**Kick-off: touch-and-listen hand for a music museum**

A museum in a pianist's former home has ordered a carved wooden hand on a black plinth, which plays the piano when it is touched. Many visitors are children or can't see well, so touch is how they meet her music. We build one this year and install it ourselves.

The hand copies the museum's cast of her right hand and wrist: 245 mm long, 135 mm across, palm down. It stays still. A light tap on a finger plays a note; a stroke over the back or wrist plays whole pieces, chosen by direction. Chords must work. Ten notes may sound together, and each starts within 30 ms. The piano's top note, 4.2 kHz, must be clear at 2 m.

No seam, screw or sensor may show on the hand's skin, and no screw on the plinth's top, front or sides. Staff need one lockable access, from behind.

**Site**
- Softwood planks, 35 mm thick, out of level by 2 mm. They may take screws.
- A wall stands 0.8 m behind.
- Floor space is 450 x 450 mm, with the supply plugged in.
- Children and wheelchair users reach it, so the whole hand lies 0.8 to 1.15 m above the floor.
- Two people carry it upstairs: 40 kg at most.
- Now and then a drink is spilt on it.

**Loads**
- 100 N on the fingers: down, up or sideways
- 250 N hauling on the wrist
- 250 N leaning on the top's edge
- 500 N down on the top

**Supply:** 12 V, 8 W. No mains inside the plinth.

**Cost:** materials, bought parts and workshop hours within 7,000 euros.

---

## What visitors will do to it

The worst case isn't a tap but a haul. 250 N on the wrist acts 996 mm above the floor: 249 N m. Leaning on the top's edge gives 250 N x 0.95 m = 238 N m. The floor space allows a 350 mm square plinth with feet inside its faces, 142.5 mm from the middle. At 30 kg its weight resists only 30 x 9.81 x 0.1425 = 42 N m. Standing free, it would tip at 42 N on the hand.

The second problem is the skin. It must feel a soft stroke everywhere, yet show nothing.

| Choice | Taken | Alternative | Why that loses |
|---|---|---|---|
| Standing firm | bolted to a floor frame | ballast alone | 249 / (9.81 x 0.1425) = 178 kg; the limit is 40 |
| Feeling touch | copper behind the wood, sensed by capacitance | vibration pick-ups | a rigid hand carries one tap to all of them; a soft stroke gives little signal |
| Hollowing the hand | from the palm and the wrist's cut end | two halves, glued | a seam round every finger |
| Sound outlet | rear wall | holes in the top | a spilt drink reaches the cone |
| Plinth | painted MDF | welded steel sheet | welding and grinding seams costs too many hours for one piece |

## Holding down a narrow plinth

A 10 mm steel H, 240 mm square, is screwed to the planks. The plinth slides over it with 2.5 mm between frame and feet. Four M8 bolts pass through the bottom and a 312 mm steel plate into the frame.

The haul leaves 249 - 42 = 207 N m for the bolts. If the far pair takes it all, each carries 207 / (2 x 0.2175 m) = 476 N. The bolts are tightened to only 2 N m, about 2 / (0.2 x 0.008) = 1.25 kN. That exceeds 476 N, so the feet stay down while it lasts. Wood creeps, so the test in the planks must also show when to retighten. More would only load the planks: each bolt hangs on two 6 mm wood screws, at 625 N apiece.

The 7.6 kg plate carries the feet and steadies the plinth in the workshop.

## Feeling a finger through unbroken wood

Eleven zones have a wire each, within a twelve-channel touch chip:

- **Digits:** one bent 5 mm copper rod in each, from the palm over the knuckle to under the nail, in a groove cut from below.
- **Back:** three foil strips of 15 x 50 mm, 2 mm apart, so that a stroke's direction can be read.
- **Wrist:** six copper tubes in bores from the cut end, wired in pairs.

About 3 to 5 mm of wood covers the copper. A fingertip over 50 mm2 of rod adds roughly 3 x 8.85 pF/m x 50 mm2 / 4 mm = 0.3 pF. That is small but usable, so thresholds are set zone by zone.

Every wire is soldered before its copper is bonded, because soldering later would overheat the epoxy. The joints lie in the palm's pocket, behind a screwed cover.

## Standing the hand on its wrist

Two 20 mm steel tubes, 34 mm apart, are bonded into the wrist. Their shoulders stand on a 6 mm steel plate let into the top, and set the height so that the fingertips just touch the pad. Eleven 0.8 mm wires run down the front tube's 6 mm bore.

A drink spilt on the pad reaches the plate through the pad's slit. Bedded dry, the plate would let it through the 0.2 mm gap at its rim, down to the touch board. So a ring of closed-cell foam lies in a groove under the rim, outside the four screws, and is squeezed from 3 to 2 mm. The plate still stands hard on the wood, and lifts out. A soft sealant that doesn't set goes on the threads of the M6 screws and the touch board's studs, and round the tubes' spigots just under their shoulders. It isn't in the model yet.

A 100 N side knock on the middle fingertip puts 100 x 218 / 34 = 641 N on the front tube, about 36 mm above the plate: 23 N m. The M10 x 1 spigot alone would see 23,000 / 52 mm3 = 440 MPa and yield. So the nuts must keep the shoulders shut. Over the shoulder's ring that takes 23,000 N mm x 185 mm2 / 592 mm3 = 7.2 kN, or about 220 MPa in the spigot. Tightening scatters by about a quarter, so the pull may reach 7.2 x 1.25 / 0.75 = 12 kN, or 370 MPa before its twist; the drawn steel yields at about 375. A thicker spigot or stronger steel, and the torque, must be settled before the tubes are turned. The 20 mm body then sees 23,000 / 779 mm3 = 30 MPa.

The same knock on the ring finger's tip bends that finger at 7,100 N mm / 541 mm3 = 13 MPa, against about 100 MPa for maple along the grain. Where the fingers dip across it, maple bears only 10 to 20 MPa, and the slim little finger sees the most: 2,900 N mm / 331 mm3 = 9 MPa. This counts on the groove's epoxy filling as part of the section.

## Piano sound from a closed box

A 102 mm speaker stands upright in the rear wall, 790 mm up, and plays against the gallery wall. Its window is 108 mm square. The grille's 48 slots leave 6,900 mm2 open, or 60 %. The cone sits close behind, with 2.8 mm between its roll and the grille, so there is little trapped air to colour the top notes. A closed plywood cube of 150 mm (3.4 litres) parts the cone's front from its rear.

## Boards and leads

A plug-top adaptor (12 V, 1.5 A) stays outside. Inside are a control board with a 1 A fuse, a bought 14-voice sample player and an amplifier. A small computer would also play samples, but staff would have to shut it down before switching off.

The touch board hangs under the mount plate, so the eleven sensing wires stay short. One four-core lead runs from it down a corner batten. The speaker's lead takes another corner.

## Materials and processes for a single piece

One piece pays for no moulds. Nearly everything is cut or bent from stock, or bought.

| Pieces | Material | Process | What it asks of the shape |
|---|---|---|---|
| Hand, palm cover | maple | routed, the hand from several sides | hollows open to the underside or the cut end; forks wide enough for a ball cutter |
| Digit electrodes | copper | bent rod | 8 mm bends |
| Foils; wrist electrodes | copper | cut and rolled; sawn tube | one curve; straight bores |
| Wire tubes | steel 11SMnPb30 | turned, blackened | round, bored from both ends |
| Mount plate, ballast plate, floor frame | steel S235 | laser-cut, tapped | flat |
| Walls, top, door, bottom, shelf | MDF, 18 mm | routed | mitres, grooves, round inner corners |
| Battens; hinge blocks, strike, drip strip | pine; beech | sawn | plain bars; the drip strip sloped and grooved |
| Speaker chamber, tray | plywood | routed | rebates |
| Grilles, power panel | aluminium 5052 | laser-cut | flat |
| Pad, mount seal | foam | laser-cut | flat |

The cost aim settles MDF for the plinth, and a machine-carved hand in place of a sculptor's weeks.

## Putting it together, and getting back in

1. Glue the carcass bare, with the drip strip on its rear, then fill, sand and spray it, so that no joint shows.
2. Bolt on the ballast plate with its feet.
3. Bring the speaker unit in through the 250 x 500 mm door opening. Its baffle is 224 x 180 mm.
4. Wire and test the hand on the bench with its plate and touch board. Lower it in as one unit, onto the seal in its groove.
5. Tighten its four M6 screws from inside. They lie 98 mm from the middle, the chamber's sides 84 mm, so a driver passes.
6. Fit the tray of boards.
7. In the gallery, screw down the frame, slide the plinth over it, level it, bolt it down through the shelf's four holes, hang the door, plug in, and tape the cover down over the lead.

The pad is slit under the wrist, so it is changed with the hand in place. The speaker is reached from outside, behind its grille.

## Check against the brief

- **Size of the hand:** met; about 245 x 134 mm, for 245 x 135. Its likeness must still be checked against the cast.
- **Floor space:** met by the plinth; 350 x 376 mm over the plug, of 450 x 450, from which only the lead runs on to the wall. Loose on the floor, it could trip someone who walks behind the plinth. So it drops to the floor within 60 mm of the plinth and runs on under a ramped PVC cover, 68 mm wide and 11 mm high, taped to the planks up to 75 mm from the wall. That lies outside the space allowed, so the museum must agree to it.
- **Height of the hand:** met; 0.96 to about 1.02 m, within 0.8 to 1.15.
- **Mass:** met; 30 kg is the planning figure, and the pieces add up to about 34.6 kg with MDF at 750 kg/m3, under the 40 allowed.
- **500 N on the top:** met; at the window's front edge, 36,700 N mm / 6,600 mm3 = 5.6 MPa, against about 20 MPa for MDF.
- **250 N haul and lean:** to be tested. The bolts hold by the sums; the wood screws need a pull test in the real planks.
- **100 N on the fingers:** to be tested. The fingers' sums hold, the little finger's only just; the tubes' spigots must be strengthened first, and that finger and the epoxy joints need a proof load.
- **Floor out of level by 2 mm:** met; 7 mm of bolt thread stays in the frame.
- **Ten notes together:** met; 14 voices.
- **30 ms, the top note at 2 m, a stroke's direction, light touch everywhere:** to be tested. Between two wrist zones the signal is weakest.
- **Spilt drink:** to be tested. The cone faces the wall, but drops running down the rear would reach its grille. A 300 mm drip strip above all the openings sheds them 9 to 12 mm out; the grilles' screws stand 3.9 mm proud, so they fall at least 5 mm clear. The mount plate overlaps its window by at least 12 mm, and the touch board hangs below it: the foam under the rim, squeezed by 1 mm, and the sealant in the holes must keep it dry. Drops off the strip may still strike the 12 V plug, so the test must also show that none creep into its socket.
- **12 V, no mains inside:** met. **8 W:** to be measured. The amplifier may draw 12 V x 0.6 A = 7.2 W and the player 0.5 W; past 8 W, the amplifier's limit must come down.
- **Nothing visible:** met on the hand from above and on the plinth's top, front and sides. The palm's cover, its screws and the filled grooves face down to the pad. Six 7 mm plugs lie flush in the wrist's cut end and may show faintly. Would the museum accept that on the sawn face, and the seam and screw holes under the palm, where fingers can reach? Its answer isn't in yet.
- **Lockable access from behind:** met; one door, with a cam lock.
- **7,000 euros:** not costed; materials, parts and hours must be added up before release. MDF, machine carving, flat laser-cut parts and bought modules serve it.

The main weak spot is that the plinth is only safe once bolted down. No visitor may come near before that, or before the frame's wood screws have passed their pull test.

design.py (build123d, millimetres) builds the pieces and their assembly, and ends with product, the parts list, where each made piece names the folder of its shop programs. Its other words: bodies: what moves as one, the first standing still; joins: how the copies of a body hold; joints: a tree, each at 0 in the pose drawn; cables: drawn only; order: each copy with the way it comes from, and how far; show: about six seconds of the product at work; stands: false if it is held, hung or bolted down; mounted: what a wall, door or bench holds; comes_out: pulls right out; beside: lies by the product; in_place: wound, tied or threaded where it sits; carries: the load of its use; yearly: how many are made in a year; spec: the ratings, loads, sizes and flows of such a product; drives: what moves each axis. Part 1 of 2:

FILE: design.py
"""Clara's Hand: a carved wooden hand on a black plinth, which plays the piano when it is touched."""

import functools
import math
from collections import defaultdict

from build123d import *


# Plinth and pad
PLINTH, EDGE = 350, 1  # square top, and the break on its edges
HEIGHT = 950  # with the feet
PAD, PAD_T = 250, 10
BOARD, GROOVE, FIT = 18, 9, 0.2  # MDF panels, depth of their grooves, play in them
INSIDE = PLINTH / 2 - BOARD
UNDER_TOP = HEIGHT - BOARD
FLOOR_PANEL = 2 * (INSIDE + GROOVE - FIT)
FOOT_H, FOOT_NUT, FOOT_PITCH = 12, 4, 285  # levelling feet and their lock nuts
FOOT_D = 40  # machine feet with steel bases: they bear the pull of the hold-down bolts as well as the weight
BALLAST, BALLAST_T, BOLT_PITCH = 312, 10, (270, 120)  # steel plate under the bottom, inside the walls, which carries the feet
LIFT = FOOT_H + FOOT_NUT  # of the walls and the plate
BOTTOM_Z = LIFT + BALLAST_T
ANCHOR_PITCH, ANCHOR_WASHER = (210, 150), 2  # four M8 bolts, snug at 2 N m, hold the plinth down on its feet, through bottom and plate into a frame on the floor
FRAME, FRAME_BAR, FRAME_T, FRAME_R = 240, 30, 10, 5  # an H; the plinth slides over it, its feet and bolt heads on both sides
FRAME_SCREWS, FRAME_SINK = 60, 12.6  # each bolt stands between two of the building's 6 mm countersunk screws: 6 x 40 in planks, longer ones in plugs in a solid floor
BATTEN, BATTEN_FROM = 20, BOTTOM_Z + BOARD + 1  # corner battens
BATTEN_AT = INSIDE - BATTEN / 2
CLIP_HEIGHTS = (260, 450, 640)  # cable clips on the left battens
SHELF_Z = 175  # upper face
SHELF_HOLE = 60  # one over each hold-down bolt, for the socket driver and for air
LEAD_SLOT, LEAD_SLOT_AT, SHELF_CLIP_X = (36, 10), (20, 135), 50  # the 12 V lead comes up through the shelf, plug first, and is clipped to it
LEAD, CLIP_T, CLIP_SCREW = 5, 1.2, 10  # sheathed leads, and the P-clips of their size

# Rear wall
OPENING, OPENING_R, DOOR_Z = (250, 500), 6, 440  # service door
DOOR_GAP, DOOR_BEVEL = 3, 2
HINGE_HEIGHTS = (DOOR_Z - 170, DOOR_Z + 170)
CUP, CUP_DEEP, CUP_IN = 35, 12.5, 26.5  # standard 35 mm hinge cup; its middle from the opening's edge
CUP_SCREWS, PLATE_SCREWS = (48, 6), (32, 37)  # apart and set back, as in the 32 mm cabinet system
HINGE_PIN = (8.6, 11.8)  # deep in the door, and from the opening's edge
HINGE_BLOCK = (INSIDE - OPENING[0] / 2, 40, 90)
LOCK_X, LOCK_D, LOCK_FLAT, LOCK_L, LOCK_CAM = -85, 19, 16, 25, 40  # standard 19 mm cam lock
STRIKE = (20, LOCK_L - BOARD - 1, OPENING[1])  # the door shuts against it, and the cam hooks behind it with room to spare
VENT_HEIGHTS, VENT = (75, 900), (130, 36)
GRILLE, GRILLE_T, GRILLE_SCREWS = (170, 60), 1.5, (154, 44)
GRILLE_SLOT, GRILLE_PITCH, GRILLE_SLOTS = (32, 4), 8, 15
DRIP, DRIP_Z, DRIP_FALL, DRIP_GROOVE = (300, 12, 12), 934, 4, 3  # strip over all the openings: length, height and reach; its underside; the slope of its top; the groove that stops creeping drops
PANEL_AT, PANEL_CUT = (10, 130), (50, 24)  # the power panel, right under the shelf's slot
PANEL, PANEL_SCREWS = (84, 44), (68, 28)
JACK_X, JACK_D, JACK_FLAT = -13, 12, 11  # standard DC socket 5.5 x 2.1 with an M12 x 1 neck
SWITCH_X, SWITCH_CUT, SWITCH_PIVOT, SWITCH_TILT = 11, (19.2, 13), 1, 10  # standard 21 x 15 rocker switch
ADAPTOR, ADAPTOR_AT = (47, 78, 33), (-110, 935)  # the plug-in supply, on the floor by the wall, which stands 0.8 m behind
RAMP, RAMP_FLAT, RAMP_EDGE, RAMP_CHANNEL, RAMP_Y = (68, 650, 11), 20, 1, (10, 6), 250  # the ramped cover over its lead, and where that begins

# Loudspeaker: it stands upright over the door, and sounds through an open grille in the rear wall
SPEAKER_Z, SPEAKER, SPEAKER_CUT, SPEAKER_PITCH = 790, 102, 93, 81.5
OUTLET, OUTLET_R, OUTLET_DEEP = 108, 8, 8  # the wall's window, which the baffle's boss fills to this depth: room for the cone's stroke
SPEAKER_GRILLE, SPEAKER_GRILLE_SCREWS = 144, 128
SOUND_SLOT, SOUND_PITCH, SOUND_SLOTS = (33, 4.5), (6.5, 35.5), (16, 3)  # they leave 60 % of the window open
GASKET_T, GASKET_SET = 1.6, 1.2  # free and squeezed
BAFFLE, BAFFLE_T, BAFFLE_SCREWS, BAFFLE_BOSS = (224, 180), 25, (200, 140), BOARD - OUTLET_DEEP
CHAMBER, PLY, PLY_REBATE = 150, 9, 3  # a closed cube of 3.4 litres
CHAMBER_SIDE_H = CHAMBER + 2 * PLY_REBATE
WADDING_T = 20
GLAND, GLAND_HOLE, GLAND_AT = 12, 12.3, (55, -55)  # an M12 x 1.5 cable gland seals the speaker's lead in the chamber's base
GLAND_RECESS, GLAND_WALL = 24, 5  # room for its nut and a socket spanner, and the wood that it clamps

# The hand's mount: a steel plate, let into the top under the pad. It lifts out with the hand and the touch board on it
MOUNT, MOUNT_T, MOUNT_R, MOUNT_AT = (216, 76), 6, 8, (0, 66)
MOUNT_SCREWS = (196, 52)  # a driver reaches them on both sides of the speaker's chamber
SEAL, SEAL_SET, SEAL_IN = 3, 2, 3  # square foam ring under the plate's rim, outside the screws: free, squeezed, and its middle from the rim
WINDOW, WINDOW_AT = (120, 52), (26, MOUNT_AT[1])  # in the top; nuts, board and plugs pass it
MOUNT_Z = HEIGHT - MOUNT_T
PAD_SLIT = 0.5  # under the wrist, so that the pad is changed with the hand in place

# Electronics
TRAY, TRAY_T, TRAY_R, TRAY_SCREWS = (140, 230), 6, 8, (116, 206)
TRAY_Z = SHELF_Z + TRAY_T
PCB_T, PCB_CORNER, PCB_HOLE, PCB_MARGIN, STANDOFF = 1.6, 2, 3.2, 4, 8
BOARDS = {  # size, middle, and each socket's poles, place and turn
    "control": ((90, 60), (0, 70), {"J1": (2, 39, 10, 90), "J2": (4, -15, 24, 0), "J3": (4, -15, -24, 0), "J4": (2, 39, -10, 90)}),
    "player": ((76, 58), (0, -3), {"J1": (4, -15, 23, 0), "J2": (2, -15, -23, 0)}),
    "amplifier": ((70, 50), (0, -72), {"J1": (2, 29, 5, 90), "J2": (2, -15, 19, 0), "J3": (2, -29, -5, 90)}),
    "touch": ((56, 36), (-2, MOUNT_AT[1]), {"J1": (4, -21, 0, 270), "J2": (11, 14, 0, 90)}),
}
ON_TRAY = ("control", "player", "amplifier")
POLE, SOCKET_FLOOR, PLUG_TOP = 2.5, 2, 9.8  # JST XH series

# Pilot and clearance holes for wood screws, by the screw's size
PILOT, PILOT_DEEP, PLATE_PILOT, COVER_PILOT = {2.9: 2, 3: 2, 3.5: 2.5, 3.9: 2.7, 4: 2.7}, 14, 17, 10
CLEAR = {3: 3.4, 3.9: 4.5, 4: 4.5, 6: 6.6, 8: 9, 10: 10.2}
INSERT_PILOT = 11  # for the M8 inserts of the ballast plate's bolts; holes of this size also take the ends of the feet's studs

# The hand: x runs from the wrist to the fingers, y to the thumb, z up from the pad
HAND_AT = Location((90, 90, HEIGHT + PAD_T), (0, 0, 225))
# x; y and z of the little finger's edge; y and z of the thumb's edge; rise of the back and drop of the palm at three places across
WRIST = [
    (1, -37.5, 23, 29, 28, (30, 29.5, 25), (24, 26, 30), 2.5),
    (19, -36.5, 28, 27.5, 30, (28.5, 29.5, 26.5), (23, 25, 29), 2.5),
    (38, -35.5, 33, 21.5, 36, (25, 26.5, 25.5), (20, 23, 24), 2),
    (57, -35.5, 35, 21, 40, (23, 25.5, 26.5), (20, 22, 22), 2),
    (77, -38.5, 34, 35, 39, (21.5, 25, 23.5), (19, 20, 21), 2),
    (98, -42, 33, 57, 37, (22, 25.5, 21.5), (17, 15, 22), 2),
]
PALM = [
    (120, -43.5, 31, 39, 41, (18.5, 22, 22), (13, 10, 23), 4.5),
    (132, -45, 29, 41, 47, (16.5, 19.5, 18.5), (10, 9, 15), 2.5),
]
BACK_FULL, TENDON = 2.2, 0.5
CUT_LEAN, CUT_SKEW = -6, -11  # the wrist's flat end
# From the knuckle to the tip: x, y and z of the centre line, width, height, roll
DIGITS = {
    "little": [(144, -35, 28.5, 20, 18.5, 14), (154, -40, 28.5, 19, 17, 12), (164, -43.5, 25.5, 17.5, 17, 13), (174, -46, 21.5, 16.5, 16, 15),
               (184, -46.5, 14, 15, 15, 16), (194, -44.5, 8, 14, 13, 16), (203, -43.5, 5, 13, 11, 17), (209.5, -44, 3.5, 11, 7, 17)],
    "ring": [(149, -15, 32, 17.5, 21.5, 16), (163, -19, 32.5, 17.5, 18, 7), (176, -20, 33.5, 18.5, 17, 5), (190, -18.5, 32.5, 19.5, 18, 5),
             (203, -18.5, 24, 19, 16.5, 5), (215, -16.5, 14.5, 15, 15, 4), (226, -14.5, 7.5, 15, 13.5, 4), (232.5, -14, 6.5, 13.5, 8, 4)],
    "middle": [(151, 3.5, 39, 19, 25, 10), (166, 3.5, 38, 18.5, 24, 9), (180, 4.5, 34.5, 20.5, 23.5, 9), (195, 6, 32, 21, 22, 9),
               (208, 8.5, 23, 20, 20, 9), (220, 10.5, 14.5, 17, 15.5, 8), (231, 13.5, 6, 16.5, 13.5, 8), (237, 14.5, 4, 14.5, 8.5, 8)],
    "index": [(148, 25.5, 44, 22, 20, 2), (162, 28, 40, 22, 21.5, 5), (174, 30, 34, 21.5, 20.5, 6), (186, 31.5, 31, 20.5, 18, 7),
              (198, 34, 23.5, 19.5, 16, 8), (209, 35, 14, 18, 14.5, 9), (219, 36.5, 6, 16.5, 13, 10), (225.5, 36.5, 3.5, 14.5, 8, 10)],
    "thumb": [(117, 51.5, 27.5, 21.5, 25.5, -12), (128, 56, 20.5, 22.5, 19, -26), (137, 59, 16.5, 20.5, 18, -36),
              (146, 62, 11, 21, 17.5, -41), (153, 68, 7, 18, 13, -40), (158.5, 78, 5, 13, 8, -40)],
}
DIGIT_FULL, TIP_CROWN = 2.3, 2
FINGER_ROOTS, THUMB_ROOT = [(6, 8), (-19, 3)], [(0, 3)]  # lean and fullness of the sections that join the palm
THUMB_WEB = ((2, -1), (4, 4))  # the palm's and the thumb's side of their fork, eased apart for a ball cutter
# A nail's root (x, y, z, yaw, pitch, roll), the radius of its arch, and its width
NAILS = {
    "little": ((200.5, -47, 10.5, 5, 24, 32), 6.5, 8.5),
    "ring": ((224.5, -16, 16, 8, 33, 9), 8, 10.5),
    "middle": ((229.5, 11.5, 15.5, 13, 39, 12), 9, 11.5),
    "index": ((216.5, 35, 16, 7, 39, 10), 9.5, 11),
    "thumb": ((148, 69.5, 14, 45, 26, -40), 9.5, 11.5),
}
NAIL_RUN, NAIL_SUNK, CUTICLE = 22, 0.2, 40  # a nail runs out past the tip; the skin slopes down to it
# Lines in the skin: their ends and middle, seen from above
CREASES = [
    ((162, -26), (163, -19), (162, -12)), ((165.5, -26), (166.5, -19.5), (165.5, -13)),  # the marks of a ring's two edges
    ((139.5, 58), (136.5, 63), (132.5, 66)), ((143, 61.5), (140, 65), (136.5, 67)),  # wrinkles over the thumb's joint
    ((124, 44.5), (123, 46.5), (121.5, 49)), ((126.5, 45.5), (125.5, 47.5), (124, 50)), ((129, 46.5), (128, 48.5), (126.5, 51)),  # and on the inside of its root
    ((118, 42.5), (113, 43), (107, 43.5)),  # the fold that runs back from its web
    ((155, -31), (150, -32.5), (144, -35)), ((160, -10.5), (156, -13), (151, -17)),  # folds behind the forks beside the ring finger
    ((160, 17), (160.5, 13), (163, 9)), ((165, 12), (169, 11), (174, 11.5)),  # creases at the middle finger's root
]
CREASE_R, CREASE_DEEP = 3, 0.3

# Inside the hand: copper electrodes under about 3 mm of wood. Those of the digits and the back go in from the palm's side, those of the wrist from its cut end
# A digit's electrode is one bent rod, from the palm's pocket over the knuckle to under the nail: the corners of its centre line
WAYS = {
    "little": [(132, -18, 39.5), (143, -33, 34), (162.5, -44.5, 26), (177, -46, 21.5), (189, -44.5, 12.5), (201.5, -43.5, 4)],
    "ring": [(133, -10, 43), (158, -19.5, 35.5), (189, -19, 34.5), (204, -17.5, 26), (215.5, -15.5, 15.5), (227.5, -15, 6.5)],
    "middle": [(131, 3, 47), (147, 2, 47), (176, 5, 41), (197, 8, 35.5), (213.5, 9.5, 23), (231, 13, 5.5)],
    "index": [(128, 20, 47), (147, 26.5, 48), (172, 29, 39.5), (189, 32, 32), (202, 35, 22.5), (219.5, 36.5, 4.5)],
    "thumb": [(94, 19, 45), (100, 39, 44), (115, 52.5, 33.5), (133, 56, 23), (148, 61.5, 13), (156, 72, 5)],
}
ROD_D, ROD_BEND, WAY_W = 5, 8, 6  # and the width of its groove
PALM_SEAT = (110, 0, 34, 8, 0, 0)  # the face that the palm cover is screwed to
COVER, COVER_R, PLAY = (80, 59), 20, 0.1
COVER_SCREWS, COVER_GRIP, COVER_BORE, COVER_SINK = (69, 22), 3, 6.5, 6
POCKET, POCKET_R, POCKET_FILLET = (58, 56), 6, 4
ROOF, ROOF_R = (0, 10, 22, 0, 3.5, 0), 56  # the crown of the pocket's vault, from the seat; it follows the back of the hand
FOIL, BACK_FOIL, BACK_PITCH, BACK_ROLL = 0.2, (15, 50), 17, 11.5  # three strips across the back read a stroke's direction
TUBES_AT, TUBE_SEAT = [(21, -5), (55, -5)], 36  # two steel tubes are set in the wrist with epoxy, up to this height
TUBE_D, TUBE_HOLE, TUBE_BORE, TUBE_EDGE = 20, 20.2, 6, 0.5
TUBE_L = PAD_T + TUBE_SEAT
SPIGOT_D, SPIGOT_L, SPIGOT_PITCH, SPIGOT_THREAD = 10, 15, 1, 11  # M10 x 1
KEY_GROOVE, KEY_PITCH, KEY_GROOVES = (2, 0.4), 4, 3  # width and depth of the grooves that key the epoxy
# Six copper tubes lie along the wrist, from flank to flank, and are wired in pairs: y and z of each bore's mouth, its yaw, its pitch, and its depth to the palm's pocket
BORES = [(-27, 29.5, -1, -7.5, 85), (-23.5, 40.5, 1, -3.5, 83), (-15, 46, 1, -3, 83), (6, 45, -1.5, -6.5, 86), (12.5, 37, 0.5, -10, 86), (14.5, 25.5, 0, -11.5, 85)]
BORE_D, DRILL_POINT, WRIST_D, WRIST_WALL, WRIST_L = 7.1, 118, 7, 1, 76
PLUG_L, PLUG_MITRE = 6, 12  # end-grain plugs from the block's offcut close the bores, flush with the cut end
WELL, WELL_TOP = 8, 55.5  # over the front tube, which carries the wires
PASSAGE, PASSAGE_D, PASSAGE_L = (*TUBES_AT[1], 52, 0, 25, 0), 6, 33  # from the well down into the pocket
REACH = 60  # length of a cut that runs out of the hand

UP, DOWN = (Align.CENTER, Align.CENTER, Align.MIN), (Align.CENTER, Align.CENTER, Align.MAX)
FLIP = Rot(180, 0, 0)


def frame(x, y, z, yaw, pitch, roll):
    return Pos(x, y, z) * Rot(Z=yaw) * Rot(Y=pitch) * Rot(X=roll)


def spot(place, *point):
    """Where a point of a placed piece lies."""
    return (place * Pos(*point)).position


def corners(x, y=None):
    """Four points, x by y apart."""
    return [(a * x / 2, b * (y or x) / 2) for a in (-1, 1) for b in (-1, 1)]


# The hand's skin

def tan(angle):
    return math.tan(math.radians(angle))


def mean(points):
    return sum(points, Vector()) / len(points)


def palm_ring(row, count, tendon=0.0):
    """A section of wrist or palm, as points: little-finger edge, over the back, thumb edge, and home under the palm."""
    x, y0, z0, y1, z1, back, palm, full = row
    near, far, over, under = Vector(x, y0, z0), Vector(x, y1, z1), [], []
    for k in range(count):
        u = math.sin(1.3 * (2 * (k + 1) / (count + 1) - 1)) / math.sin(1.3)
        for side, (a, b, c), power, way, ridge in ((over, back, BACK_FULL, 1, tendon * (-0.5, 1, -0.5)[k % 3]), (under, palm, full, -1, 0)):
            high = (b + (c - a) * u / 1.2 + (a + c - 2 * b) * u * u / 0.72) * (1 - abs(u) ** power) ** (1 / power)
            side.append(near + (far - near) * (u + 1) / 2 + Vector(0, 0, way * high + ridge))
    return [near, *over, far, *under[::-1]]


def digit_rings(rows, roots):
    """A digit's sections, square to its centre line, as eight points each, and the way that its tip points."""
    centres, rings, grow = [Vector(row[:3]) for row in rows], [], 3 / (2 + math.cos(math.pi / 4))
    for k, (*_, wide, high, roll) in enumerate(rows):
        ahead, crown = centres[min(k + 1, len(rows) - 1)] - centres[min(max(k - 1, 0), len(rows) - 3)], DIGIT_FULL
        if k < len(roots):
            lean, crown = roots[k]
            ahead.Z = -math.hypot(ahead.X, ahead.Y) * tan(lean)
        across = Vector(-ahead.Y, ahead.X).normalized().rotate(Axis((0, 0, 0), ahead), roll)
        up, u, v = ahead.normalized().cross(across), 0.5 ** (1 / DIGIT_FULL), 0.5 ** (1 / crown)
        rings.append([centres[k] + (across * a * wide + up * b * high) * grow / 2 for a, b in ((-1, 0), (-u, v), (0, 1), (u, v), (1, 0), (u, -v), (0, -1), (-u, -v))])
    return rings, ahead.normalized()


def sleeve(rings):
    """The quads that join each section to the next."""
    return [(a[k - 1], a[k], b[k], b[k - 1]) for a, b in zip(rings, rings[1:]) for k in range(len(a))]


def cap(ring, crown=(0, 0, 0)):
    """The quads that close a section."""
    half = len(ring) // 2
    middle = [ring[0], *((ring[k] + ring[-k]) / 2 + crown for k in range(2, half - 1)), ring[half]]
    return [(a[k], a[k + 1], b[k + 1], b[k]) for a, b in ((ring[1:half], middle), (middle, ring[:half:-1])) for k in range(half - 2)]


def around(rings):
    """One section round several that lie side by side."""
    return [rings[0][0], *(p for r in rings for p in r[1:len(r) // 2]), rings[-1][len(rings[-1]) // 2], *(p for r in rings[::-1] for p in r[len(r) // 2 + 1:])]


def webs(rings):
    """The quads that close the forks between them."""
    return [quad for a, b in zip(rings, rings[1:]) for h in [len(a) // 2] for quad in ((a[h - 1], b[1], b[0], a[h]), (a[h], b[0], b[-1], a[h + 1]))]


def smooth(quads):
    """The solid inside a closed net of quads, faired as a subdivision surface: one bicubic patch a quad."""
    count, near, inner, faces = defaultdict(int), defaultdict(list), {}, []
    for point in (point for quad in quads for point in quad):
        count[id(point)] += 1
    for n, quad in enumerate(quads):
        for k in range(4):
            here, ahead, across, behind = quad[k:] + quad[:k]
            inner[n, k] = (here * count[id(here)] + (ahead + behind) * 2 + across) / (count[id(here)] + 5)
            for toward in (here, ahead, behind):
                near[id(here), id(toward)].append(inner[n, k])
    for n, quad in enumerate(quads):
        rim = lambda a, b: mean(near[id(quad[a]), id(quad[b])])
        faces.append(Face.make_bezier_surface([[rim(0, 0), rim(0, 1), rim(1, 0), rim(1, 1)], [rim(0, 3), inner[n, 0], inner[n, 1], rim(1, 2)],
                                               [rim(3, 0), inner[n, 3], inner[n, 2], rim(2, 1)], [rim(3, 3), rim(3, 2), rim(2, 3), rim(2, 2)]]))
    return Solid(Shell(faces))


@functools.cache
def skin():
    """The whole hand as one flowing solid, from the wrist's cut end to the five tips."""
    wrist, palm = [palm_ring(row, 15) for row in WRIST], [palm_ring(row, 12, TENDON) for row in PALM]
    for k, share in enumerate((1, 0.5)):
        centre = mean(wrist[k])
        wrist[k] = [p + Vector(share * (tan(CUT_LEAN) * (p.Z - centre.Z) + tan(CUT_SKEW) * (p.Y - centre.Y)), 0, 0) for p in wrist[k]]
    rim, centre = wrist[0], mean(wrist[0])
    wrist[:1] = [[centre + (p - centre) * 0.92 for p in rim], rim, [p + (q - p) * 0.15 for p, q in zip(rim, wrist[1])]]  # the cut end's softened edge
    quads, digits = [quad[::-1] for quad in cap(wrist[0])], []
    for name, rows in DIGITS.items():
        roots = THUMB_ROOT if name == "thumb" else FINGER_ROOTS
        rings, ahead = digit_rings(rows, roots)
        quads += sleeve(rings[len(roots) - 1:]) + cap(rings[-1], ahead * TIP_CROWN)
        digits.append(rings)
    *fingers, thumb = digits
    for point, (x, y) in zip((palm[0][len(palm[0]) // 2], thumb[0][0]), THUMB_WEB):
        point.X, point.Y = point.X + x, point.Y + y
    knuckles, finger_roots, thumb_fork = [f[0] for f in fingers], [f[1] for f in fingers], [palm[0], thumb[0]]
    quads += sleeve([*wrist, around(thumb_fork)]) + webs(thumb_fork) + sleeve([*palm, around(knuckles), around(finger_roots)]) + webs(finger_roots)
    return smooth(quads)


# The hand and what it hides

def nail(name):
    """The wood that is carved away over a nail."""
    root, arch, wide = NAILS[name]
    drop = arch - math.sqrt(arch ** 2 - wide ** 2 / 4)
    with BuildPart() as cut:
        with BuildSketch(Plane.XY.offset(-arch / 3)):
            with Locations((arch / 3 * tan(CUTICLE) + 0.5, 0)):
                RectangleRounded(NAIL_RUN, wide - 2 * (arch / 3 - drop) * tan(CUTICLE), wide / 5, align=(Align.MIN, Align.CENTER))
        extrude(amount=arch / 3 + 2.5, taper=-CUTICLE)
        with Locations((0, 0, -arch)):
            Cylinder(arch, 3 * NAIL_RUN, rotation=(0, 90, 0), mode=Mode.SUBTRACT)
    return frame(*root) * Pos(0, 0, -NAIL_SUNK) * cut.part


def crease_line(plan):
    """The way of a gouge's centre: it dips into the skin at its middle, and runs out at both ends."""
    points = []
    for (x, y), deep in zip(plan, (-CREASE_DEEP, CREASE_DEEP, -CREASE_DEEP)):
        at, out = max(skin().find_intersection_points(Axis((x, y, 0), (0, 0, 1))), key=lambda hit: hit[0].Z)
        points.append(at + out * (CREASE_R - deep))
    return Edge.make_three_point_arc(*points)


def crease(plan):
    line = crease_line(plan)
    with BuildPart() as cut:
        with BuildSketch(Plane(line @ 0, z_dir=line % 0)):
            Circle(CREASE_R)
        sweep(path=line)
    return cut.part


def cover_outline(play=0):
    with BuildSketch() as outline:
        RectangleRounded(*(side - 2 * play for side in COVER), COVER_R - play)
    return outline.sketch


def vault():
    """The axis of the pocket's roof, which runs along x."""
    return frame(*ROOF) * Pos(0, 0, -ROOF_R)


@functools.cache
def palm_pocket():
    with BuildPart() as cut:
        with BuildSketch(Plane.XY.offset(-POCKET_FILLET)):
            RectangleRounded(*POCKET, POCKET_R)
        extrude(amount=REACH)
        with Locations(vault()):
            Cylinder(ROOF_R, 2 * REACH, rotation=(0, 90, 0), mode=Mode.INTERSECT)
        fillet(cut.faces().sort_by(Axis.Z)[-1].edges(), POCKET_FILLET)
        extrude(cover_outline(), -REACH)
    return frame(*PALM_SEAT) * cut.part


@functools.cache
def digit_groove(name):
    """What a ball cutter takes from below on its way along a digit."""
    way, down = [Vector(point) for point in WAYS[name]], Vector(0, 0, 1 - REACH)
    with BuildPart() as cut:
        with Locations(*way):
            Sphere(WAY_W / 2)
            Cylinder(WAY_W / 2, REACH, align=DOWN)
        for a, b in zip(way, way[1:]):
            with BuildSketch(Plane(a, x_dir=(b - a).cross(down), z_dir=b - a)):
                Circle(WAY_W / 2)
            extrude(amount=(b - a).length)
            extrude(Face(Wire.make_polygon([a, b, b + down, a + down])), WAY_W / 2, both=True)
    return cut.part


def bore_place(y, z, yaw, pitch):
    """A bore's mouth on the wrist's cut end: z runs in, and x the way that the end slants."""
    centre, inward = mean(palm_ring(WRIST[0], 15)), Vector(1, -tan(CUT_SKEW), -tan(CUT_LEAN))
    mouth = Plane(frame(centre.X - inward.dot(Vector(centre.X, y, z) - centre), y, z, yaw, pitch, 0))
    return Plane(mouth.origin, x_dir=inward - mouth.x_dir * inward.dot(mouth.x_dir), z_dir=mouth.x_dir).location


@functools.cache
def carving():
    """The hand as it is carved, before it is hollowed."""
    with BuildPart() as carved:
        add(skin())
        add([nail(name) for name in NAILS], mode=Mode.SUBTRACT)
        add([crease(plan) for plan in CREASES], mode=Mode.SUBTRACT)
    return carved.part


def make_hand():
    with BuildPart() as hand:
        add(carving())
        add(palm_pocket(), mode=Mode.SUBTRACT)
        for name in WAYS:
            add(digit_groove(name), mode=Mode.SUBTRACT)
        with Locations(frame(*PALM_SEAT)), Locations(*corners(*COVER_SCREWS)):
            Cylinder(PILOT[3] / 2, COVER_PILOT, align=UP, mode=Mode.SUBTRACT)
        for *mouth, deep in BORES:
            with Locations(bore_place(*mouth) * Pos(0, 0, deep)):
                Cylinder(BORE_D / 2, deep + BORE_D, align=DOWN, mode=Mode.SUBTRACT)
                Cone(BORE_D / 2, 0, BORE_D / 2 / tan(DRILL_POINT / 2), align=UP, mode=Mode.SUBTRACT)
        with Locations(*[(x, y, TUBE_SEAT) for x, y in TUBES_AT]):
            Cylinder(TUBE_HOLE / 2, REACH, align=DOWN, mode=Mode.SUBTRACT)
        with Locations((*TUBES_AT[1], WELL_TOP)):
            Cylinder(WELL / 2, REACH, align=DOWN, mode=Mode.SUBTRACT)
        with Locations(frame(*PASSAGE) * Rot(Y=90)):
            Cylinder(PASSAGE_D / 2, PASSAGE_L, align=UP, mode=Mode.SUBTRACT)
    return hand.part


def cover_blank():
    """The part of the palm that comes off."""
    with BuildPart() as blank:
        extrude(cover_outline(PLAY), -REACH)
        add(frame(*PALM_SEAT).inverse() * skin(), mode=Mode.INTERSECT)
    return blank.part


def make_palm_cover():
    with BuildPart() as cover:
        add(cover_blank())
        with Locations(*[FLIP * Pos(u, v, COVER_GRIP) for u, v in corners(*COVER_SCREWS)]):
            CounterSinkHole(CLEAR[3] / 2, COVER_SINK / 2, counter_sink_angle=90)
            Cylinder(COVER_BORE / 2, REACH, align=UP, mode=Mode.SUBTRACT)
    return cover.part


def digit_electrode(name):
    """From its end in the pocket; its wire is soldered on there before it is bedded."""
    with BuildPart() as rod:
        with BuildLine() as way:
            FilletPolyline(*[Vector(point) - WAYS[name][0] for point in WAYS[name]], radius=ROD_BEND)
        with BuildSketch(Plane(way.line @ 0, z_dir=way.line % 0)):
            Circle(ROD_D / 2)
        sweep()
    return rod.part


def make_little_electrode():
    return digit_electrode("little")


def make_ring_electrode():
    return digit_electrode("ring")


def make_middle_electrode():
    return digit_electrode("middle")


def make_index_electrode():
    return digit_electrode("index")


def make_thumb_electrode():
    return digit_electrode("thumb")


def groove_filling(name):
    """Beds a digit's rod, and is sanded flush with the skin and the cover's seat"""
    with BuildPart() as filling:
        add(digit_groove(name))
        add(skin(), mode=Mode.INTERSECT)
        add(palm_pocket(), mode=Mode.SUBTRACT)
        add(Pos(WAYS[name][0]) * digit_electrode(name), mode=Mode.SUBTRACT)
    return filling.part


def make_filler():
    with BuildPart() as filler:
        add([groove_filling(name) for name in WAYS])
    return filler.part


def make_back_electrode():
    """Rolled to the vault, about the x axis."""
    wide, long = BACK_FOIL
    with BuildPart() as electrode:
        with BuildSketch(Plane.XZ):
            with Locations((0, ROOF_R)):
                Rectangle(wide, FOIL, align=(Align.CENTER, Align.MAX))
        revolve(axis=Axis.X, revolution_arc=math.degrees(long / ROOF_R))
    return electrode.part


def make_wrist_electrode():
    """Its wires are soldered into its upper end before it is bonded, and go ahead of it through the bore into the palm's pocket."""
    with BuildPart() as electrode:
        Cylinder(WRIST_D / 2, WRIST_L, align=UP)
        Hole(WRIST_D / 2 - WRIST_WALL)
    return electrode.part


def make_wrist_plug():
    with BuildPart() as plug:
        with Locations((0, 0, PLUG_L)):
            Cylinder(WRIST_D / 2, 2 * PLUG_L, align=DOWN)
        split(bisect_by=Plane(Rot(Y=PLUG_MITRE)))
    return plug.part


def make_wire_tube():
    """Carries the hand, and the front one its wires; its shoulder, on z = 0, stands on the mount plate."""
    with BuildPart() as tube:
        Cylinder(TUBE_D / 2, TUBE_L, align=UP)
        Cylinder(SPIGOT_D / 2, SPIGOT_L, align=DOWN)
        Hole(TUBE_BORE / 2)
        low, shoulder, high = tube.edges().filter_by(GeomType.CIRCLE).group_by(Axis.Z)
        chamfer([*low, shoulder.sort_by(SortBy.RADIUS)[-1], *high], TUBE_EDGE)
        with BuildSketch(Plane.XZ):
            with Locations(*[(TUBE_D / 2, TUBE_L - KEY_PITCH * (k + 1)) for k in range(KEY_GROOVES)]):
                Rectangle(2 * KEY_GROOVE[1], KEY_GROOVE[0])
        revolve(axis=Axis.Z, mode=Mode.SUBTRACT)
    return tube.part


TUBES = [tuple(spot(HAND_AT, *at))[:2] for at in TUBES_AT]  # in the plinth's plan


def on_mount(points):
    """Points of the plan, from the mount plate's middle."""
    return [(x - MOUNT_AT[0], y - MOUNT_AT[1]) for x, y in points]


def make_mount_plate():
    with BuildPart() as plate:
        with BuildSketch():
            RectangleRounded(*MOUNT, MOUNT_R)
            with Locations(*corners(*MOUNT_SCREWS)):
                Circle(6 / 2, mode=Mode.SUBTRACT)  # M6
            with Locations(*on_mount(board_screws("touch"))):
                Circle(3 / 2, mode=Mode.SUBTRACT)  # M3
        extrude(amount=MOUNT_T)
        with Locations(*[(x, y, MOUNT_T) for x, y in on_mount(TUBES)]):
            CounterSinkHole(CLEAR[SPIGOT_D] / 2, CLEAR[SPIGOT_D] / 2 + TUBE_EDGE, counter_sink_angle=90)
    return plate.part


def make_pad():
    with BuildPart() as pad:
        with BuildSketch():
            Rectangle(PAD, PAD)
            with Locations(*TUBES):
                Circle(TUBE_HOLE / 2, mode=Mode.SUBTRACT)
            with Locations(TUBES[1]):
                Rectangle(PAD, PAD_SLIT, HAND_AT.orientation.Z, (Align.MAX, Align.CENTER), Mode.SUBTRACT)
        extrude(amount=PAD_T)
    return pad.part


# The plinth. Walls, top and door lie with their outer face on z = 0; a wall's y is the height above the floor

def mitre_section(long):
    """A panel's section between two mitres, which meet their neighbours at the broken edge."""
    with BuildSketch() as section:
        with BuildLine():
            Polyline((0, 0), (long / 2 - EDGE, 0), (long / 2 - EDGE / 2, EDGE / 2), (long / 2 - BOARD, BOARD), (0, BOARD))
            mirror(about=Plane.YZ)
        make_face()
    return section.sketch


def pilots(points, screw, z=0):
    """Pilot holes for a wood screw, up from z."""
    with BuildPart() as holes:
        with Locations(*[(x, y, z) for x, y in points]):
            Cylinder(PILOT[screw] / 2, PILOT_DEEP, align=UP)
    return holes.part


GROOVE_TOPS = (BOTTOM_Z + BOARD + FIT, SHELF_Z + FIT)  # for the bottom and the shelf


def make_wall():
    with BuildPart() as wall:
        extrude(Plane.XZ.offset(-LIFT) * mitre_section(PLINTH), HEIGHT - LIFT, dir=(0, 1, 0))
        extrude(Plane.YZ * mitre_section(2 * HEIGHT), PLINTH, both=True, mode=Mode.INTERSECT)
        with Locations(*[(0, z, BOARD) for z in GROOVE_TOPS]):
            Box(PLINTH, BOARD + FIT, GROOVE, align=(Align.CENTER, Align.MAX, Align.MAX), mode=Mode.SUBTRACT)
    return wall.part


GRILLE_SCREWS_AT = [(x, z + y) for z in VENT_HEIGHTS for x, y in corners(*GRILLE_SCREWS)] + [(x, SPEAKER_Z + y) for x, y in corners(SPEAKER_GRILLE_SCREWS)]
BAFFLE_SCREWS_AT = [(x, SPEAKER_Z + y) for x, y in corners(*BAFFLE_SCREWS)]
PANEL_SCREWS_AT = [(PANEL_AT[0] + x, PANEL_AT[1] + y) for x, y in corners(*PANEL_SCREWS)]


def outlet_outline(play=0):
    with BuildSketch() as outline:
        RectangleRounded(OUTLET - 2 * play, OUTLET - 2 * play, OUTLET_R - play)
    return outline.sketch


def make_rear_wall():
    with BuildPart() as wall:
        add(make_wall())
        with BuildSketch():
            with Locations((0, DOOR_Z)):
                RectangleRounded(*OPENING, OPENING_R)
            with Locations(*[(0, z) for z in VENT_HEIGHTS]):
                RectangleRounded(*VENT, OPENING_R)
            with Locations(PANEL_AT):
                RectangleRounded(*PANEL_CUT, OPENING_R)
            with Locations((0, SPEAKER_Z)):
                add(outlet_outline())
        extrude(amount=BOARD, mode=Mode.SUBTRACT)
        add(pilots(GRILLE_SCREWS_AT + PANEL_SCREWS_AT, 3), mode=Mode.SUBTRACT)
        add(pilots(BAFFLE_SCREWS_AT, 4, BOARD - PILOT_DEEP), mode=Mode.SUBTRACT)
    return wall.part


def board_holes(name):
    return corners(*(side - 2 * PCB_MARGIN for side in BOARDS[name][0]))


def board_screws(name):
    return [(BOARDS[name][1][0] + x, BOARDS[name][1][1] + y) for x, y in board_holes(name)]


MOUNT_SCREWS_AT = [(MOUNT_AT[0] + x, MOUNT_AT[1] + y) for x, y in corners(*MOUNT_SCREWS)]


def from_below(points):
    """Points of the plan, as they lie on the top, which is fitted outer face up."""
    return [(x, -y) for x, y in points]


def mount_recess():
    with BuildSketch() as recess:
        with Locations(*from_below([MOUNT_AT])):
            RectangleRounded(*(side + 2 * FIT for side in MOUNT), MOUNT_R + FIT)
    return recess.sketch


def mount_window():
    with BuildSketch() as window:
        with Locations(*from_below([WINDOW_AT])):
            RectangleRounded(*WINDOW, MOUNT_R)
    return window.sketch


def seal_outline(wide):
    """A ring of this width under the mount plate's rim."""
    with BuildSketch() as outline:
        RectangleRounded(*(side - 2 * SEAL_IN + wide for side in MOUNT), MOUNT_R - SEAL_IN + wide / 2)
        RectangleRounded(*(side - 2 * SEAL_IN - wide for side in MOUNT), MOUNT_R - SEAL_IN - wide / 2, mode=Mode.SUBTRACT)
    return outline.sketch


def make_mount_seal():
    """As it lies squeezed in its groove."""
    with BuildPart() as seal:
        extrude(seal_outline(SEAL), SEAL_SET)
    return seal.part


def make_top():
    with BuildPart() as top:
        extrude(Plane.XZ * mitre_section(PLINTH), PLINTH, both=True)
        extrude(Plane.YZ * mitre_section(PLINTH), PLINTH, both=True, mode=Mode.INTERSECT)
        extrude(mount_recess(), MOUNT_T, mode=Mode.SUBTRACT)
        with BuildSketch():
            with Locations(*from_below([MOUNT_AT])):
                add(seal_outline(SEAL + 2 * FIT))
        extrude(amount=MOUNT_T + SEAL_SET, mode=Mode.SUBTRACT)
        extrude(mount_window(), BOARD, mode=Mode.SUBTRACT)
        with Locations(*from_below(MOUNT_SCREWS_AT)):
            Hole(CLEAR[6] / 2)
    return top.part


def make_bottom():
    with BuildPart() as bottom:
        Box(FLOOR_PANEL, FLOOR_PANEL, BOARD, align=UP)
        with Locations(*corners(*BOLT_PITCH), *corners(FOOT_PITCH)):
            Hole(INSERT_PILOT / 2)
        with Locations(*corners(*ANCHOR_PITCH)):
            Hole(CLEAR[8] / 2)
    return bottom.part


def shelf_outline():
    """Notched at its corners for the battens; each notch is relieved by the cutter's radius."""
    notch = INSIDE - BATTEN - FIT
    with BuildSketch() as outline:
        Rectangle(FLOOR_PANEL, 2 * notch)
        Rectangle(2 * notch, FLOOR_PANEL)
        with Locations(*corners(2 * (notch + 2.5))):
            Circle(4.5, mode=Mode.SUBTRACT)
    return outline.sketch


SHELF_SCREWS_AT = [*corners(*TRAY_SCREWS), (SHELF_CLIP_X, LEAD_SLOT_AT[1] + CLIP_SCREW)]


def make_shelf():
    with BuildPart() as shelf:
        extrude(shelf_outline(), BOARD)
        with BuildSketch():
            with Locations(*corners(*ANCHOR_PITCH)):
                Circle(SHELF_HOLE / 2)
            with Locations(LEAD_SLOT_AT):
                SlotOverall(*LEAD_SLOT)
        extrude(amount=BOARD, mode=Mode.SUBTRACT)
        add(pilots(SHELF_SCREWS_AT, 3.9, BOARD - PILOT_DEEP), mode=Mode.SUBTRACT)
    return shelf.part


def make_batten():
    with BuildPart() as batten:
        Box(BATTEN, BATTEN, UNDER_TOP - BATTEN_FROM, align=UP)
    return batten.part


def make_clip_batten():
    with BuildPart() as batten:
        add(make_batten())
        with Locations(*[Location((0, BATTEN / 2, z - BATTEN_FROM), (90, 0, 0)) for z in CLIP_HEIGHTS]):
            Cylinder(PILOT[3.9] / 2, PILOT_DEEP, align=UP, mode=Mode.SUBTRACT)
    return batten.part


def make_hinge_block():
    """Packs a hinge's plate out from the side wall to the opening; x = 0 carries the plate, y = 0 lies on the batten."""
    with BuildPart() as block:
        Box(*HINGE_BLOCK, align=(Align.MIN, Align.MAX, Align.CENTER))
        with Locations(*[Location((0, BATTEN - PLATE_SCREWS[1], side * PLATE_SCREWS[0] / 2), (0, 90, 0)) for side in (-1, 1)]):
            Cylinder(PILOT[3.5] / 2, PLATE_PILOT, align=UP, mode=Mode.SUBTRACT)
    return block.part


def make_drip_strip():
    """Lies on the rear face, on z = 0, with y up."""
    long, high, out = DRIP
    with BuildPart() as strip:
        with BuildSketch(Plane.YZ):
            Polygon((0, 0), (high, 0), (high - DRIP_FALL, out), (0, out), align=None)
            with Locations((0, out - 1.5 * DRIP_GROOVE)):
                Rectangle(2 * DRIP_GROOVE, DRIP_GROOVE, mode=Mode.SUBTRACT)
        extrude(amount=long / 2, both=True)
    return strip.part


def make_strike_strip():
    with BuildPart() as strip:
        Box(*STRIKE, align=(Align.MIN, Align.MAX, Align.CENTER))
    return strip.part


CUPS_AT = [(OPENING[0] / 2 - CUP_IN, z - DOOR_Z) for z in HINGE_HEIGHTS]
CUP_SCREWS_AT = [(x - CUP_SCREWS[1], y + side * CUP_SCREWS[0] / 2) for x, y in CUPS_AT for side in (-1, 1)]


def door_outline():
    with BuildSketch() as outline:
        RectangleRounded(*(side - 2 * DOOR_GAP for side in OPENING), OPENING_R - DOOR_GAP)
    return outline.sketch


def lock_hole():
    """Round, with two flats that keep the barrel from turning."""
    with BuildSketch() as hole:
        with Locations((LOCK_X, 0)):
            Circle(LOCK_D / 2 + FIT)
            Rectangle(2 * LOCK_D, LOCK_FLAT + 2 * FIT, mode=Mode.INTERSECT)
    return hole.sketch


def make_door():
    with BuildPart() as door:
        extrude(door_outline(), BOARD)
        chamfer(door.edges().filter_by(Plane.XY), DOOR_BEVEL)
        extrude(lock_hole(), BOARD, mode=Mode.SUBTRACT)
        with Locations(*[(x, y, BOARD) for x, y in CUPS_AT]):
            Hole(CUP / 2, CUP_DEEP)
        add(pilots(CUP_SCREWS_AT, 3.5, BOARD - PILOT_DEEP), mode=Mode.SUBTRACT)
    return door.part


def make_grille():
    with BuildPart() as grille:
        with BuildSketch():
            RectangleRounded(*GRILLE, 4)
            with GridLocations(GRILLE_PITCH, 0, GRILLE_SLOTS, 1):
                SlotOverall(*GRILLE_SLOT, rotation=90, mode=Mode.SUBTRACT)
            with Locations(*corners(*GRILLE_SCREWS)):
                Circle(CLEAR[3] / 2, mode=Mode.SUBTRACT)
        extrude(amount=GRILLE_T)
    return grille.part


def make_speaker_grille():
    with BuildPart() as grille:
        with BuildSketch():
            RectangleRounded(SPEAKER_GRILLE, SPEAKER_GRILLE, 4)
            with GridLocations(*SOUND_PITCH, *SOUND_SLOTS):
                SlotOverall(*SOUND_SLOT, rotation=90, mode=Mode.SUBTRACT)
            with Locations(*corners(SPEAKER_GRILLE_SCREWS)):
                Circle(CLEAR[3] / 2, mode=Mode.SUBTRACT)
        extrude(amount=GRILLE_T)
    return grille.part


def make_power_panel():
    with BuildPart() as panel:
        with BuildSketch():
            RectangleRounded(*PANEL, 4)
            with Locations(*corners(*PANEL_SCREWS)):
                Circle(CLEAR[3] / 2, mode=Mode.SUBTRACT)
            with Locations((SWITCH_X, 0)):
                Rectangle(*SWITCH_CUT, mode=Mode.SUBTRACT)
        extrude(amount=GRILLE_T)
        with BuildSketch():
            with Locations((JACK_X, 0)):
                Circle((JACK_D + FIT) / 2)
                Rectangle(2 * JACK_D, JACK_FLAT + FIT, mode=Mode.INTERSECT)
        extrude(amount=GRILLE_T, mode=Mode.SUBTRACT)
    return panel.part


def make_ballast_plate():
    with BuildPart() as plate:
        with BuildSketch():
            RectangleRounded(BALLAST, BALLAST, (BALLAST - FOOT_PITCH) / 2)
            with Locations(*corners(FOOT_PITCH)):
                Circle(8 / 2, mode=Mode.SUBTRACT)  # M8
            with Locations(*corners(*BOLT_PITCH), *corners(*ANCHOR_PITCH)):
                Circle(CLEAR[8] / 2, mode=Mode.SUBTRACT)
        extrude(amount=BALLAST_T)
    return plate.part


FRAME_SCREWS_AT = [(x, y + way * FRAME_SCREWS / 2) for x, y in corners(*ANCHOR_PITCH) for way in (-1, 1)]


def make_floor_frame():
    with BuildPart() as floor_frame:
        with BuildSketch() as outline:
            with GridLocations(ANCHOR_PITCH[0], 0, 2, 1):
                Rectangle(FRAME_BAR, FRAME)
            Rectangle(ANCHOR_PITCH[0], FRAME_BAR)
            fillet(outline.vertices(), FRAME_R)
            with Locations(*corners(*ANCHOR_PITCH)):
                Circle(8 / 2, mode=Mode.SUBTRACT)  # M8
        extrude(amount=FRAME_T)
        with Locations(*[(x, y, FRAME_T) for x, y in FRAME_SCREWS_AT]):
            CounterSinkHole(CLEAR[6] / 2, FRAME_SINK / 2, counter_sink_angle=90)
    return floor_frame.part


# The speaker's chamber

def make_baffle():
    """The speaker lies on its boss, on z = 0; the chamber's sides stand round the square on its back."""
    with BuildPart() as baffle:
        extrude(outlet_outline(FIT), -BAFFLE_BOSS)
        with Locations((0, 0, -BAFFLE_BOSS)):
            Box(*BAFFLE, BAFFLE_T - BAFFLE_BOSS - PLY_REBATE, align=DOWN)
            Box(CHAMBER - FIT, CHAMBER - FIT, BAFFLE_T - BAFFLE_BOSS, align=DOWN)
        Hole(SPEAKER_CUT / 2)
        with Locations(*[FLIP * Pos(x, y, BAFFLE_T - PLY_REBATE) for x, y in corners(*BAFFLE_SCREWS)]):
            CounterSinkHole(CLEAR[4] / 2, 4, counter_sink_angle=90)
        add(pilots(corners(SPEAKER_PITCH), 3.9, -PILOT_DEEP), mode=Mode.SUBTRACT)
    return baffle.part


def make_chamber_side():
    """One of four, each in the rebate of the next; the outer face lies on z = 0."""
    with BuildPart() as side:
        with Locations((-CHAMBER / 2 - PLY_REBATE, 0)):
            Box(CHAMBER + PLY + PLY_REBATE, CHAMBER_SIDE_H, PLY, align=Align.MIN)
        with Locations((CHAMBER / 2, 0, PLY - PLY_REBATE)):
            Box(PLY, CHAMBER_SIDE_H, PLY_REBATE, align=Align.MIN, mode=Mode.SUBTRACT)
    return side.part


def make_chamber_base():
    with BuildPart() as base:
        Box(CHAMBER + 2 * PLY, CHAMBER + 2 * PLY, PLY - PLY_REBATE, align=UP)
        Box(CHAMBER - FIT, CHAMBER - FIT, PLY, align=UP)
        with Locations((*GLAND_AT, PLY)):
            CounterBoreHole(GLAND_HOLE / 2, GLAND_RECESS / 2, PLY - GLAND_WALL)
    return base.part


def make_wadding():
    with BuildPart() as wadding:
        Box(CHAMBER - 2, CHAMBER - 2, WADDING_T, align=UP)
        with Locations(GLAND_AT):
            Hole(WADDING_T / 2)
    return wadding.part


def make_gasket():
    with BuildPart() as gasket:
        with BuildSketch():
            RectangleRounded(SPEAKER, SPEAKER, 10)
            Circle(SPEAKER_CUT / 2, mode=Mode.SUBTRACT)
            with Locations(*corners(SPEAKER_PITCH)):
                Circle(CLEAR[3.9] / 2, mode=Mode.SUBTRACT)
        extrude(amount=GASKET_T)
    return gasket.part


# Tray and boards

STANDOFFS_AT = [point for name in ON_TRAY for point in board_screws(name)]
SUNK_HEAD = 6.8  # takes an ISO 10642 M3 head


def make_tray():
    with BuildPart() as tray:
        with BuildSketch():
            RectangleRounded(*TRAY, TRAY_R)
            with Locations(*corners(*TRAY_SCREWS)):
                Circle(CLEAR[3.9] / 2, mode=Mode.SUBTRACT)
        extrude(amount=TRAY_T)
        with Locations(*[Pos(x, y) * FLIP for x, y in STANDOFFS_AT]):
            CounterSinkHole(CLEAR[3] / 2, SUNK_HEAD / 2, counter_sink_angle=90)
    return tray.part


def bare_board(name):
    with BuildPart() as board:
        with BuildSketch():
            RectangleRounded(*BOARDS[name][0], PCB_CORNER)
            with Locations(*board_holes(name)):
                Circle(PCB_HOLE / 2, mode=Mode.SUBTRACT)
        extrude(amount=PCB_T)
    return board.part


def make_control_board():
    return bare_board("control")


def make_amplifier_board():
    return bare_board("amplifier")


def make_touch_board():
    return bare_board("touch")


# Bought parts, all in the plinth or behind it

def turned(*profile):
    """A solid of revolution about z, from (radius, z) points."""
    with BuildPart() as part:
        with BuildSketch(Plane.XZ):
            Polygon(*profile, align=None)
        revolve(axis=Axis.Z)
    return part.part


def cross_recess(d, top):
    with BuildPart() as recess:
        with Locations((0, 0, top)):
            Cone(0.15 * d, 0.55 * d, 0.55 * d, align=DOWN)
            add(Box(2 * d, 0.22 * d, 2 * d, mode=Mode.PRIVATE) + Box(0.22 * d, 2 * d, 2 * d, mode=Mode.PRIVATE), mode=Mode.INTERSECT)
    return recess.part


def make_wood_screw(d, long):
    with BuildPart() as screw:
        add(turned((0, 0), (d, 0), (d / 2, -d / 2), (d / 2, 1.2 * d - long), (0.04 * d, -long), (0, -long)))
        add(cross_recess(d, 0), mode=Mode.SUBTRACT)
    return screw.part


def make_pan_screw(d, long, head, high, tip):
    with BuildPart() as screw:
        add(turned((0, high), (0.32 * head, high), (head / 2, 0.55 * high), (head / 2, 0), (d / 2, 0), (d / 2, tip - long), (max(d / 2 - tip, 0.1 * d), -long), (0, -long)))
        add(cross_recess(d, high), mode=Mode.SUBTRACT)
    return screw.part


def make_tapping_screw(d, long):
    return make_pan_screw(d, long, 1.9 * d, 0.83 * d, 0.8 * d)


def hexagon(flats, high, z=0):
    with BuildPart() as prism:
        with BuildSketch(Plane.XY.offset(z)):
            RegularPolygon(flats / 2, 6, major_radius=False)
        extrude(amount=high)
    return prism.part


def make_sunk_screw(long):
    with BuildPart() as screw:
        add(turned((0, 0), (3.36, 0), (1.5, -1.86), (1.5, 0.3 - long), (1.2, -long), (0, -long)))
        add(hexagon(2, -1.3), mode=Mode.SUBTRACT)
    return screw.part


def make_rod(d, long):
    with BuildPart() as rod:
        Cylinder(d / 2, long, align=DOWN)
        chamfer(rod.edges().filter_by(GeomType.CIRCLE).sort_by(Axis.Z)[0], 0.6)
    return rod.part


def make_bolt(long):
    with BuildPart() as bolt:
        add(hexagon(13, 5.3))
        add(make_rod(8, long))
    return bolt.part


def make_cap_screw():
    with BuildPart() as screw:
        Cylinder(5, 6, align=UP)
        add(make_rod(6, 20))
        add(hexagon(5, 3.3, 2.7), mode=Mode.SUBTRACT)
    return screw.part


def make_ring(bore, outside, high):
    with BuildPart() as ring:
        Cylinder(outside / 2, high, align=UP)
        Hole(bore / 2)
    return ring.part


def make_nut(d, flats, high):
    with BuildPart() as nut:
        add(hexagon(flats, high))
        Hole(d / 2)
    return nut.part


def make_standoff():
    with BuildPart() as standoff:
        Cylinder(3.25, STANDOFF, align=UP)
        chamfer(standoff.edges().filter_by(GeomType.CIRCLE), 0.45)
        add(Rot(Z=30) * hexagon(5.5, STANDOFF), mode=Mode.INTERSECT)
        Hole(1.5)
    return standoff.part


def make_stud_standoff():
    with BuildPart() as standoff:
        add(make_standoff())
        Cylinder(1.5, STANDOFF - 6, align=UP)
        add(make_rod(3, 6))
    return standoff.part


def make_insert(m, long, outside, drive):
    """A flush insert, which cuts its own coarse thread in wood."""
    with BuildPart() as insert:
        Cylinder(outside / 2, long, align=DOWN)
        chamfer(insert.edges().group_by(Axis.Z)[0], 1)
        Hole(m / 2)
        add(hexagon(m + 0.2, -drive), mode=Mode.SUBTRACT)
    return insert.part

def make_foot_stud():
    with BuildPart() as stud:
        with Locations((0, 0, 3 - FOOT_H)):
            Cylinder(4, 25 + FOOT_H - 3, align=UP)
        chamfer(stud.edges().sort_by(Axis.Z)[-1], 0.75)
    return stud.part


def make_foot_base():
    with BuildPart() as base:
        add(turned((0, -FOOT_H), (FOOT_D / 2 - 0.6, -FOOT_H), (FOOT_D / 2, 0.6 - FOOT_H), (FOOT_D / 2, 2.5 - FOOT_H), (8.2, 6 - FOOT_H), (0, 6 - FOOT_H)))
        add(hexagon(14, -6))
        Hole(4, FOOT_H - 3)
    return base.part


def make_hinge_plate():
    """Lies on z = 0, with the door's back on x = 0; the arm clips onto its rib."""
    apart, back = PLATE_SCREWS
    with BuildPart() as plate:
        with BuildSketch():
            with Locations((back, 0)):
                SlotOverall(apart + 14, 14, rotation=90)
                Rectangle(38, 16)
        extrude(amount=5)
        with Locations((back, apart / 2, 5), (back, -apart / 2, 5)):
            CounterSinkHole(2.1, 3.5, counter_sink_angle=90)
        with Locations((back, 0, 5)):
            Box(30, 10, 7, align=UP)
    return plate.part


def make_hinge_arm():
    (deep, out), back = HINGE_PIN, PLATE_SCREWS[1]
    with BuildPart() as arm:
        with Locations((back - 3, 0, 5)):
            Box(46, 13, 10, align=UP)
        fillet(arm.edges().filter_by(Axis.X).group_by(Axis.Z)[-1], 1.5)
        with Locations((back + 5, 0, 5)):
            Box(40, 10, 7, align=UP, mode=Mode.SUBTRACT)
        with Locations((back - 17, 0, 15), (back + 8, 0, 15)):  # screws that set the door's gap and depth
            Cylinder(3.2, 1.6)
            Box(5, 1, 1.6, mode=Mode.SUBTRACT)
        with BuildSketch(Plane.XZ):
            Polygon((-deep - 2.1, out + 11), (3, out + 11), (back - 25, 8), (back - 25, 15), (5, out + 16), (-deep - 2.1, out + 16), align=None)
            with Locations((-deep - 1.35, out + 6)):
                Rectangle(1.5, 12)
            with Locations((-deep, out)):
                Circle(1.5)
        extrude(amount=3.8, both=True)
        with Locations(Location((-deep, 0, out), (90, 0, 0))):
            Cylinder(1.03, 10, mode=Mode.SUBTRACT)
    return arm.part


def make_hinge_cup():
    with BuildPart() as cup:
        with BuildSketch(Plane.YZ):
            with Locations((0, CUP_IN)):
                Circle(CUP / 2 + 1.2)
            with Locations((0, CUP_IN + CUP_SCREWS[1])):
                SlotOverall(62, 13)
                with GridLocations(CUP_SCREWS[0], 0, 2, 1):
                    Circle(2.1, mode=Mode.SUBTRACT)
        extrude(amount=1.2)
        with Locations(Location((1.2, 0, CUP_IN), (0, -90, 0))):
            Cylinder(CUP / 2 - FIT, 12.7, align=UP)
            Cylinder(CUP / 2 - FIT - 0.6, 12.2, align=UP, mode=Mode.SUBTRACT)
        with Locations(Location((-HINGE_PIN[0], 0, HINGE_PIN[1]), (90, 0, 0))):
            Cylinder(1, 14.8)
    return cup.part


def make_lock_barrel():
    with BuildPart() as barrel:
        Cylinder(LOCK_D / 2, LOCK_L, align=DOWN)
        Box(LOCK_D, LOCK_FLAT, 2 * LOCK_L, mode=Mode.INTERSECT)
        Cylinder(11.5, 2.5, align=UP)
        chamfer(barrel.edges().group_by(Axis.Z)[-1], 1)
        Hole(6.55)
    return barrel.part


def make_lock_plug():
    with BuildPart() as plug:
        with Locations((0, 0, 2.5)):
            Cylinder(6.5, LOCK_L + 2.7, align=DOWN)
            Box(2.3, 7.8, 33, mode=Mode.SUBTRACT)  # keyway
        with Locations((0, 0, -LOCK_L - 0.2)):
            Box(7, 7, 2, align=DOWN)  # the square that drives the cam
    return plug.part


def make_lock_cam():
    """With the screw that holds it on the plug's square."""
    with BuildPart() as cam:
        with BuildSketch(Plane.XY.offset(-LOCK_L - 0.2)):
            Circle(8)
            Rectangle(LOCK_CAM, 16, align=(Align.MIN, Align.CENTER))
            Rectangle(7, 7, mode=Mode.SUBTRACT)
        extrude(amount=-2)
        fillet(cam.edges().filter_by(Axis.Z).group_by(Axis.X)[-1], 3)
        with Locations((0, 0, -LOCK_L - 2.2)):
            Cylinder(6, 0.8, align=DOWN)
        add(hexagon(8, -3.5, -LOCK_L - 2.2))
    return cam.part


def make_key():
    with BuildPart() as key:
        with BuildSketch(Plane.YZ.offset(-1)):
            with Locations((0, -1.5)):
                Rectangle(7.5, 24)
            with Locations((0, 5.5)):
                Rectangle(11.5, 6)
            with Locations((0, 16.5)):
                Ellipse(11, 12)
            with Locations((0, 23)):
                Circle(2.5, mode=Mode.SUBTRACT)
            with Locations((4.15, -5.25)), GridLocations(0, 2.5, 1, 4):  # cuts for the wafers
                RegularPolygon(1.5, 4, mode=Mode.SUBTRACT)
        extrude(amount=2)
    return key.part


SWITCH_TABS, SWITCH_DEEP, SWITCH_TAB_L = (0, 7), 12.5, 7.5
JACK_TAGS, JACK_L, JACK_TAG_L, JACK_FLANGE, JACK_DEEP = {"pin": 0, "sleeve": -4, "switch": 4}, 14, 4.5, 2, 10
JACK_NUT = (2, 6.3)  # its two faces, behind the flange


def make_switch_housing():
    long, wide = SWITCH_CUT
    with BuildPart() as housing:
        Box(21, 15, 2, align=UP)
        fillet(housing.edges().filter_by(Axis.Z), 1)
        chamfer(housing.faces().sort_by(Axis.Z)[-1].edges(), 0.5)
        Box(long - 0.3, wide - 0.3, SWITCH_DEEP, align=DOWN)
        with BuildSketch(Plane.XZ):  # snap wedges
            Polygon((long / 2 - 0.2, -0.8), (long / 2 + 0.55, -2.9), (long / 2 - 0.2, -8), align=None)
            mirror(about=Plane.YZ)
        extrude(amount=2.9, both=True)
        with Locations((0, 0, -4.6)):
            Box(long - 2.3, wide - 1.7, SWITCH_DEEP, align=UP, mode=Mode.SUBTRACT)
        with Locations(Location((0, 0, SWITCH_PIVOT), (90, 0, 0))):
            Cylinder(0.65, wide - 0.8, mode=Mode.SUBTRACT)
        with Locations(*[(x, 0, -SWITCH_DEEP) for x in SWITCH_TABS]):
            Box(0.8, 4.8, SWITCH_TAB_L, align=DOWN)
    return housing.part


def make_rocker():
    """Switched off."""
    r, top, slope = SWITCH_CUT[0] / 2 - 1.3, 1.3, tan(SWITCH_TILT)
    with BuildPart() as level:
        with BuildSketch(Plane.XZ):
            Circle(r)
            Polygon((0, top), (r, top + r * slope), (r, -2), (-r, -2), (-r, top + r * slope), align=None, mode=Mode.INTERSECT)
        extrude(amount=SWITCH_CUT[1] / 2 - 1, both=True)
        Cylinder(0.6, SWITCH_CUT[1] - 0.9, rotation=(90, 0, 0))
        with BuildSketch(Plane(Location((0.55 * r, 0, top + 0.55 * r * slope), (0, -SWITCH_TILT, 0)))):
            Rectangle(r * 0.4, 0.6)  # on
        extrude(amount=-0.2, mode=Mode.SUBTRACT)
        with BuildSketch(Plane(Location((-0.55 * r, 0, top + 0.55 * r * slope), (0, SWITCH_TILT, 0)))):
            Circle(r * 0.2)  # off
            Circle(r * 0.2 - 0.5, mode=Mode.SUBTRACT)
        extrude(amount=-0.2, mode=Mode.SUBTRACT)
    with BuildPart() as rocker:
        with Locations(Location((0, 0, SWITCH_PIVOT), (0, -SWITCH_TILT, 0))):
            add(level.part)
    return rocker.part


def make_jack():
    with BuildPart() as jack:
        Cylinder(JACK_D / 2, JACK_L, align=DOWN)
        Box(JACK_D, JACK_FLAT, 2 * JACK_L, mode=Mode.INTERSECT)
        Cylinder(6.9, JACK_FLANGE, align=UP)
        chamfer(jack.edges().group_by(Axis.Z)[-1], 0.5)
        with Locations((0, 0, JACK_FLANGE)):
            Hole(3.15, JACK_DEEP)
    return jack.part
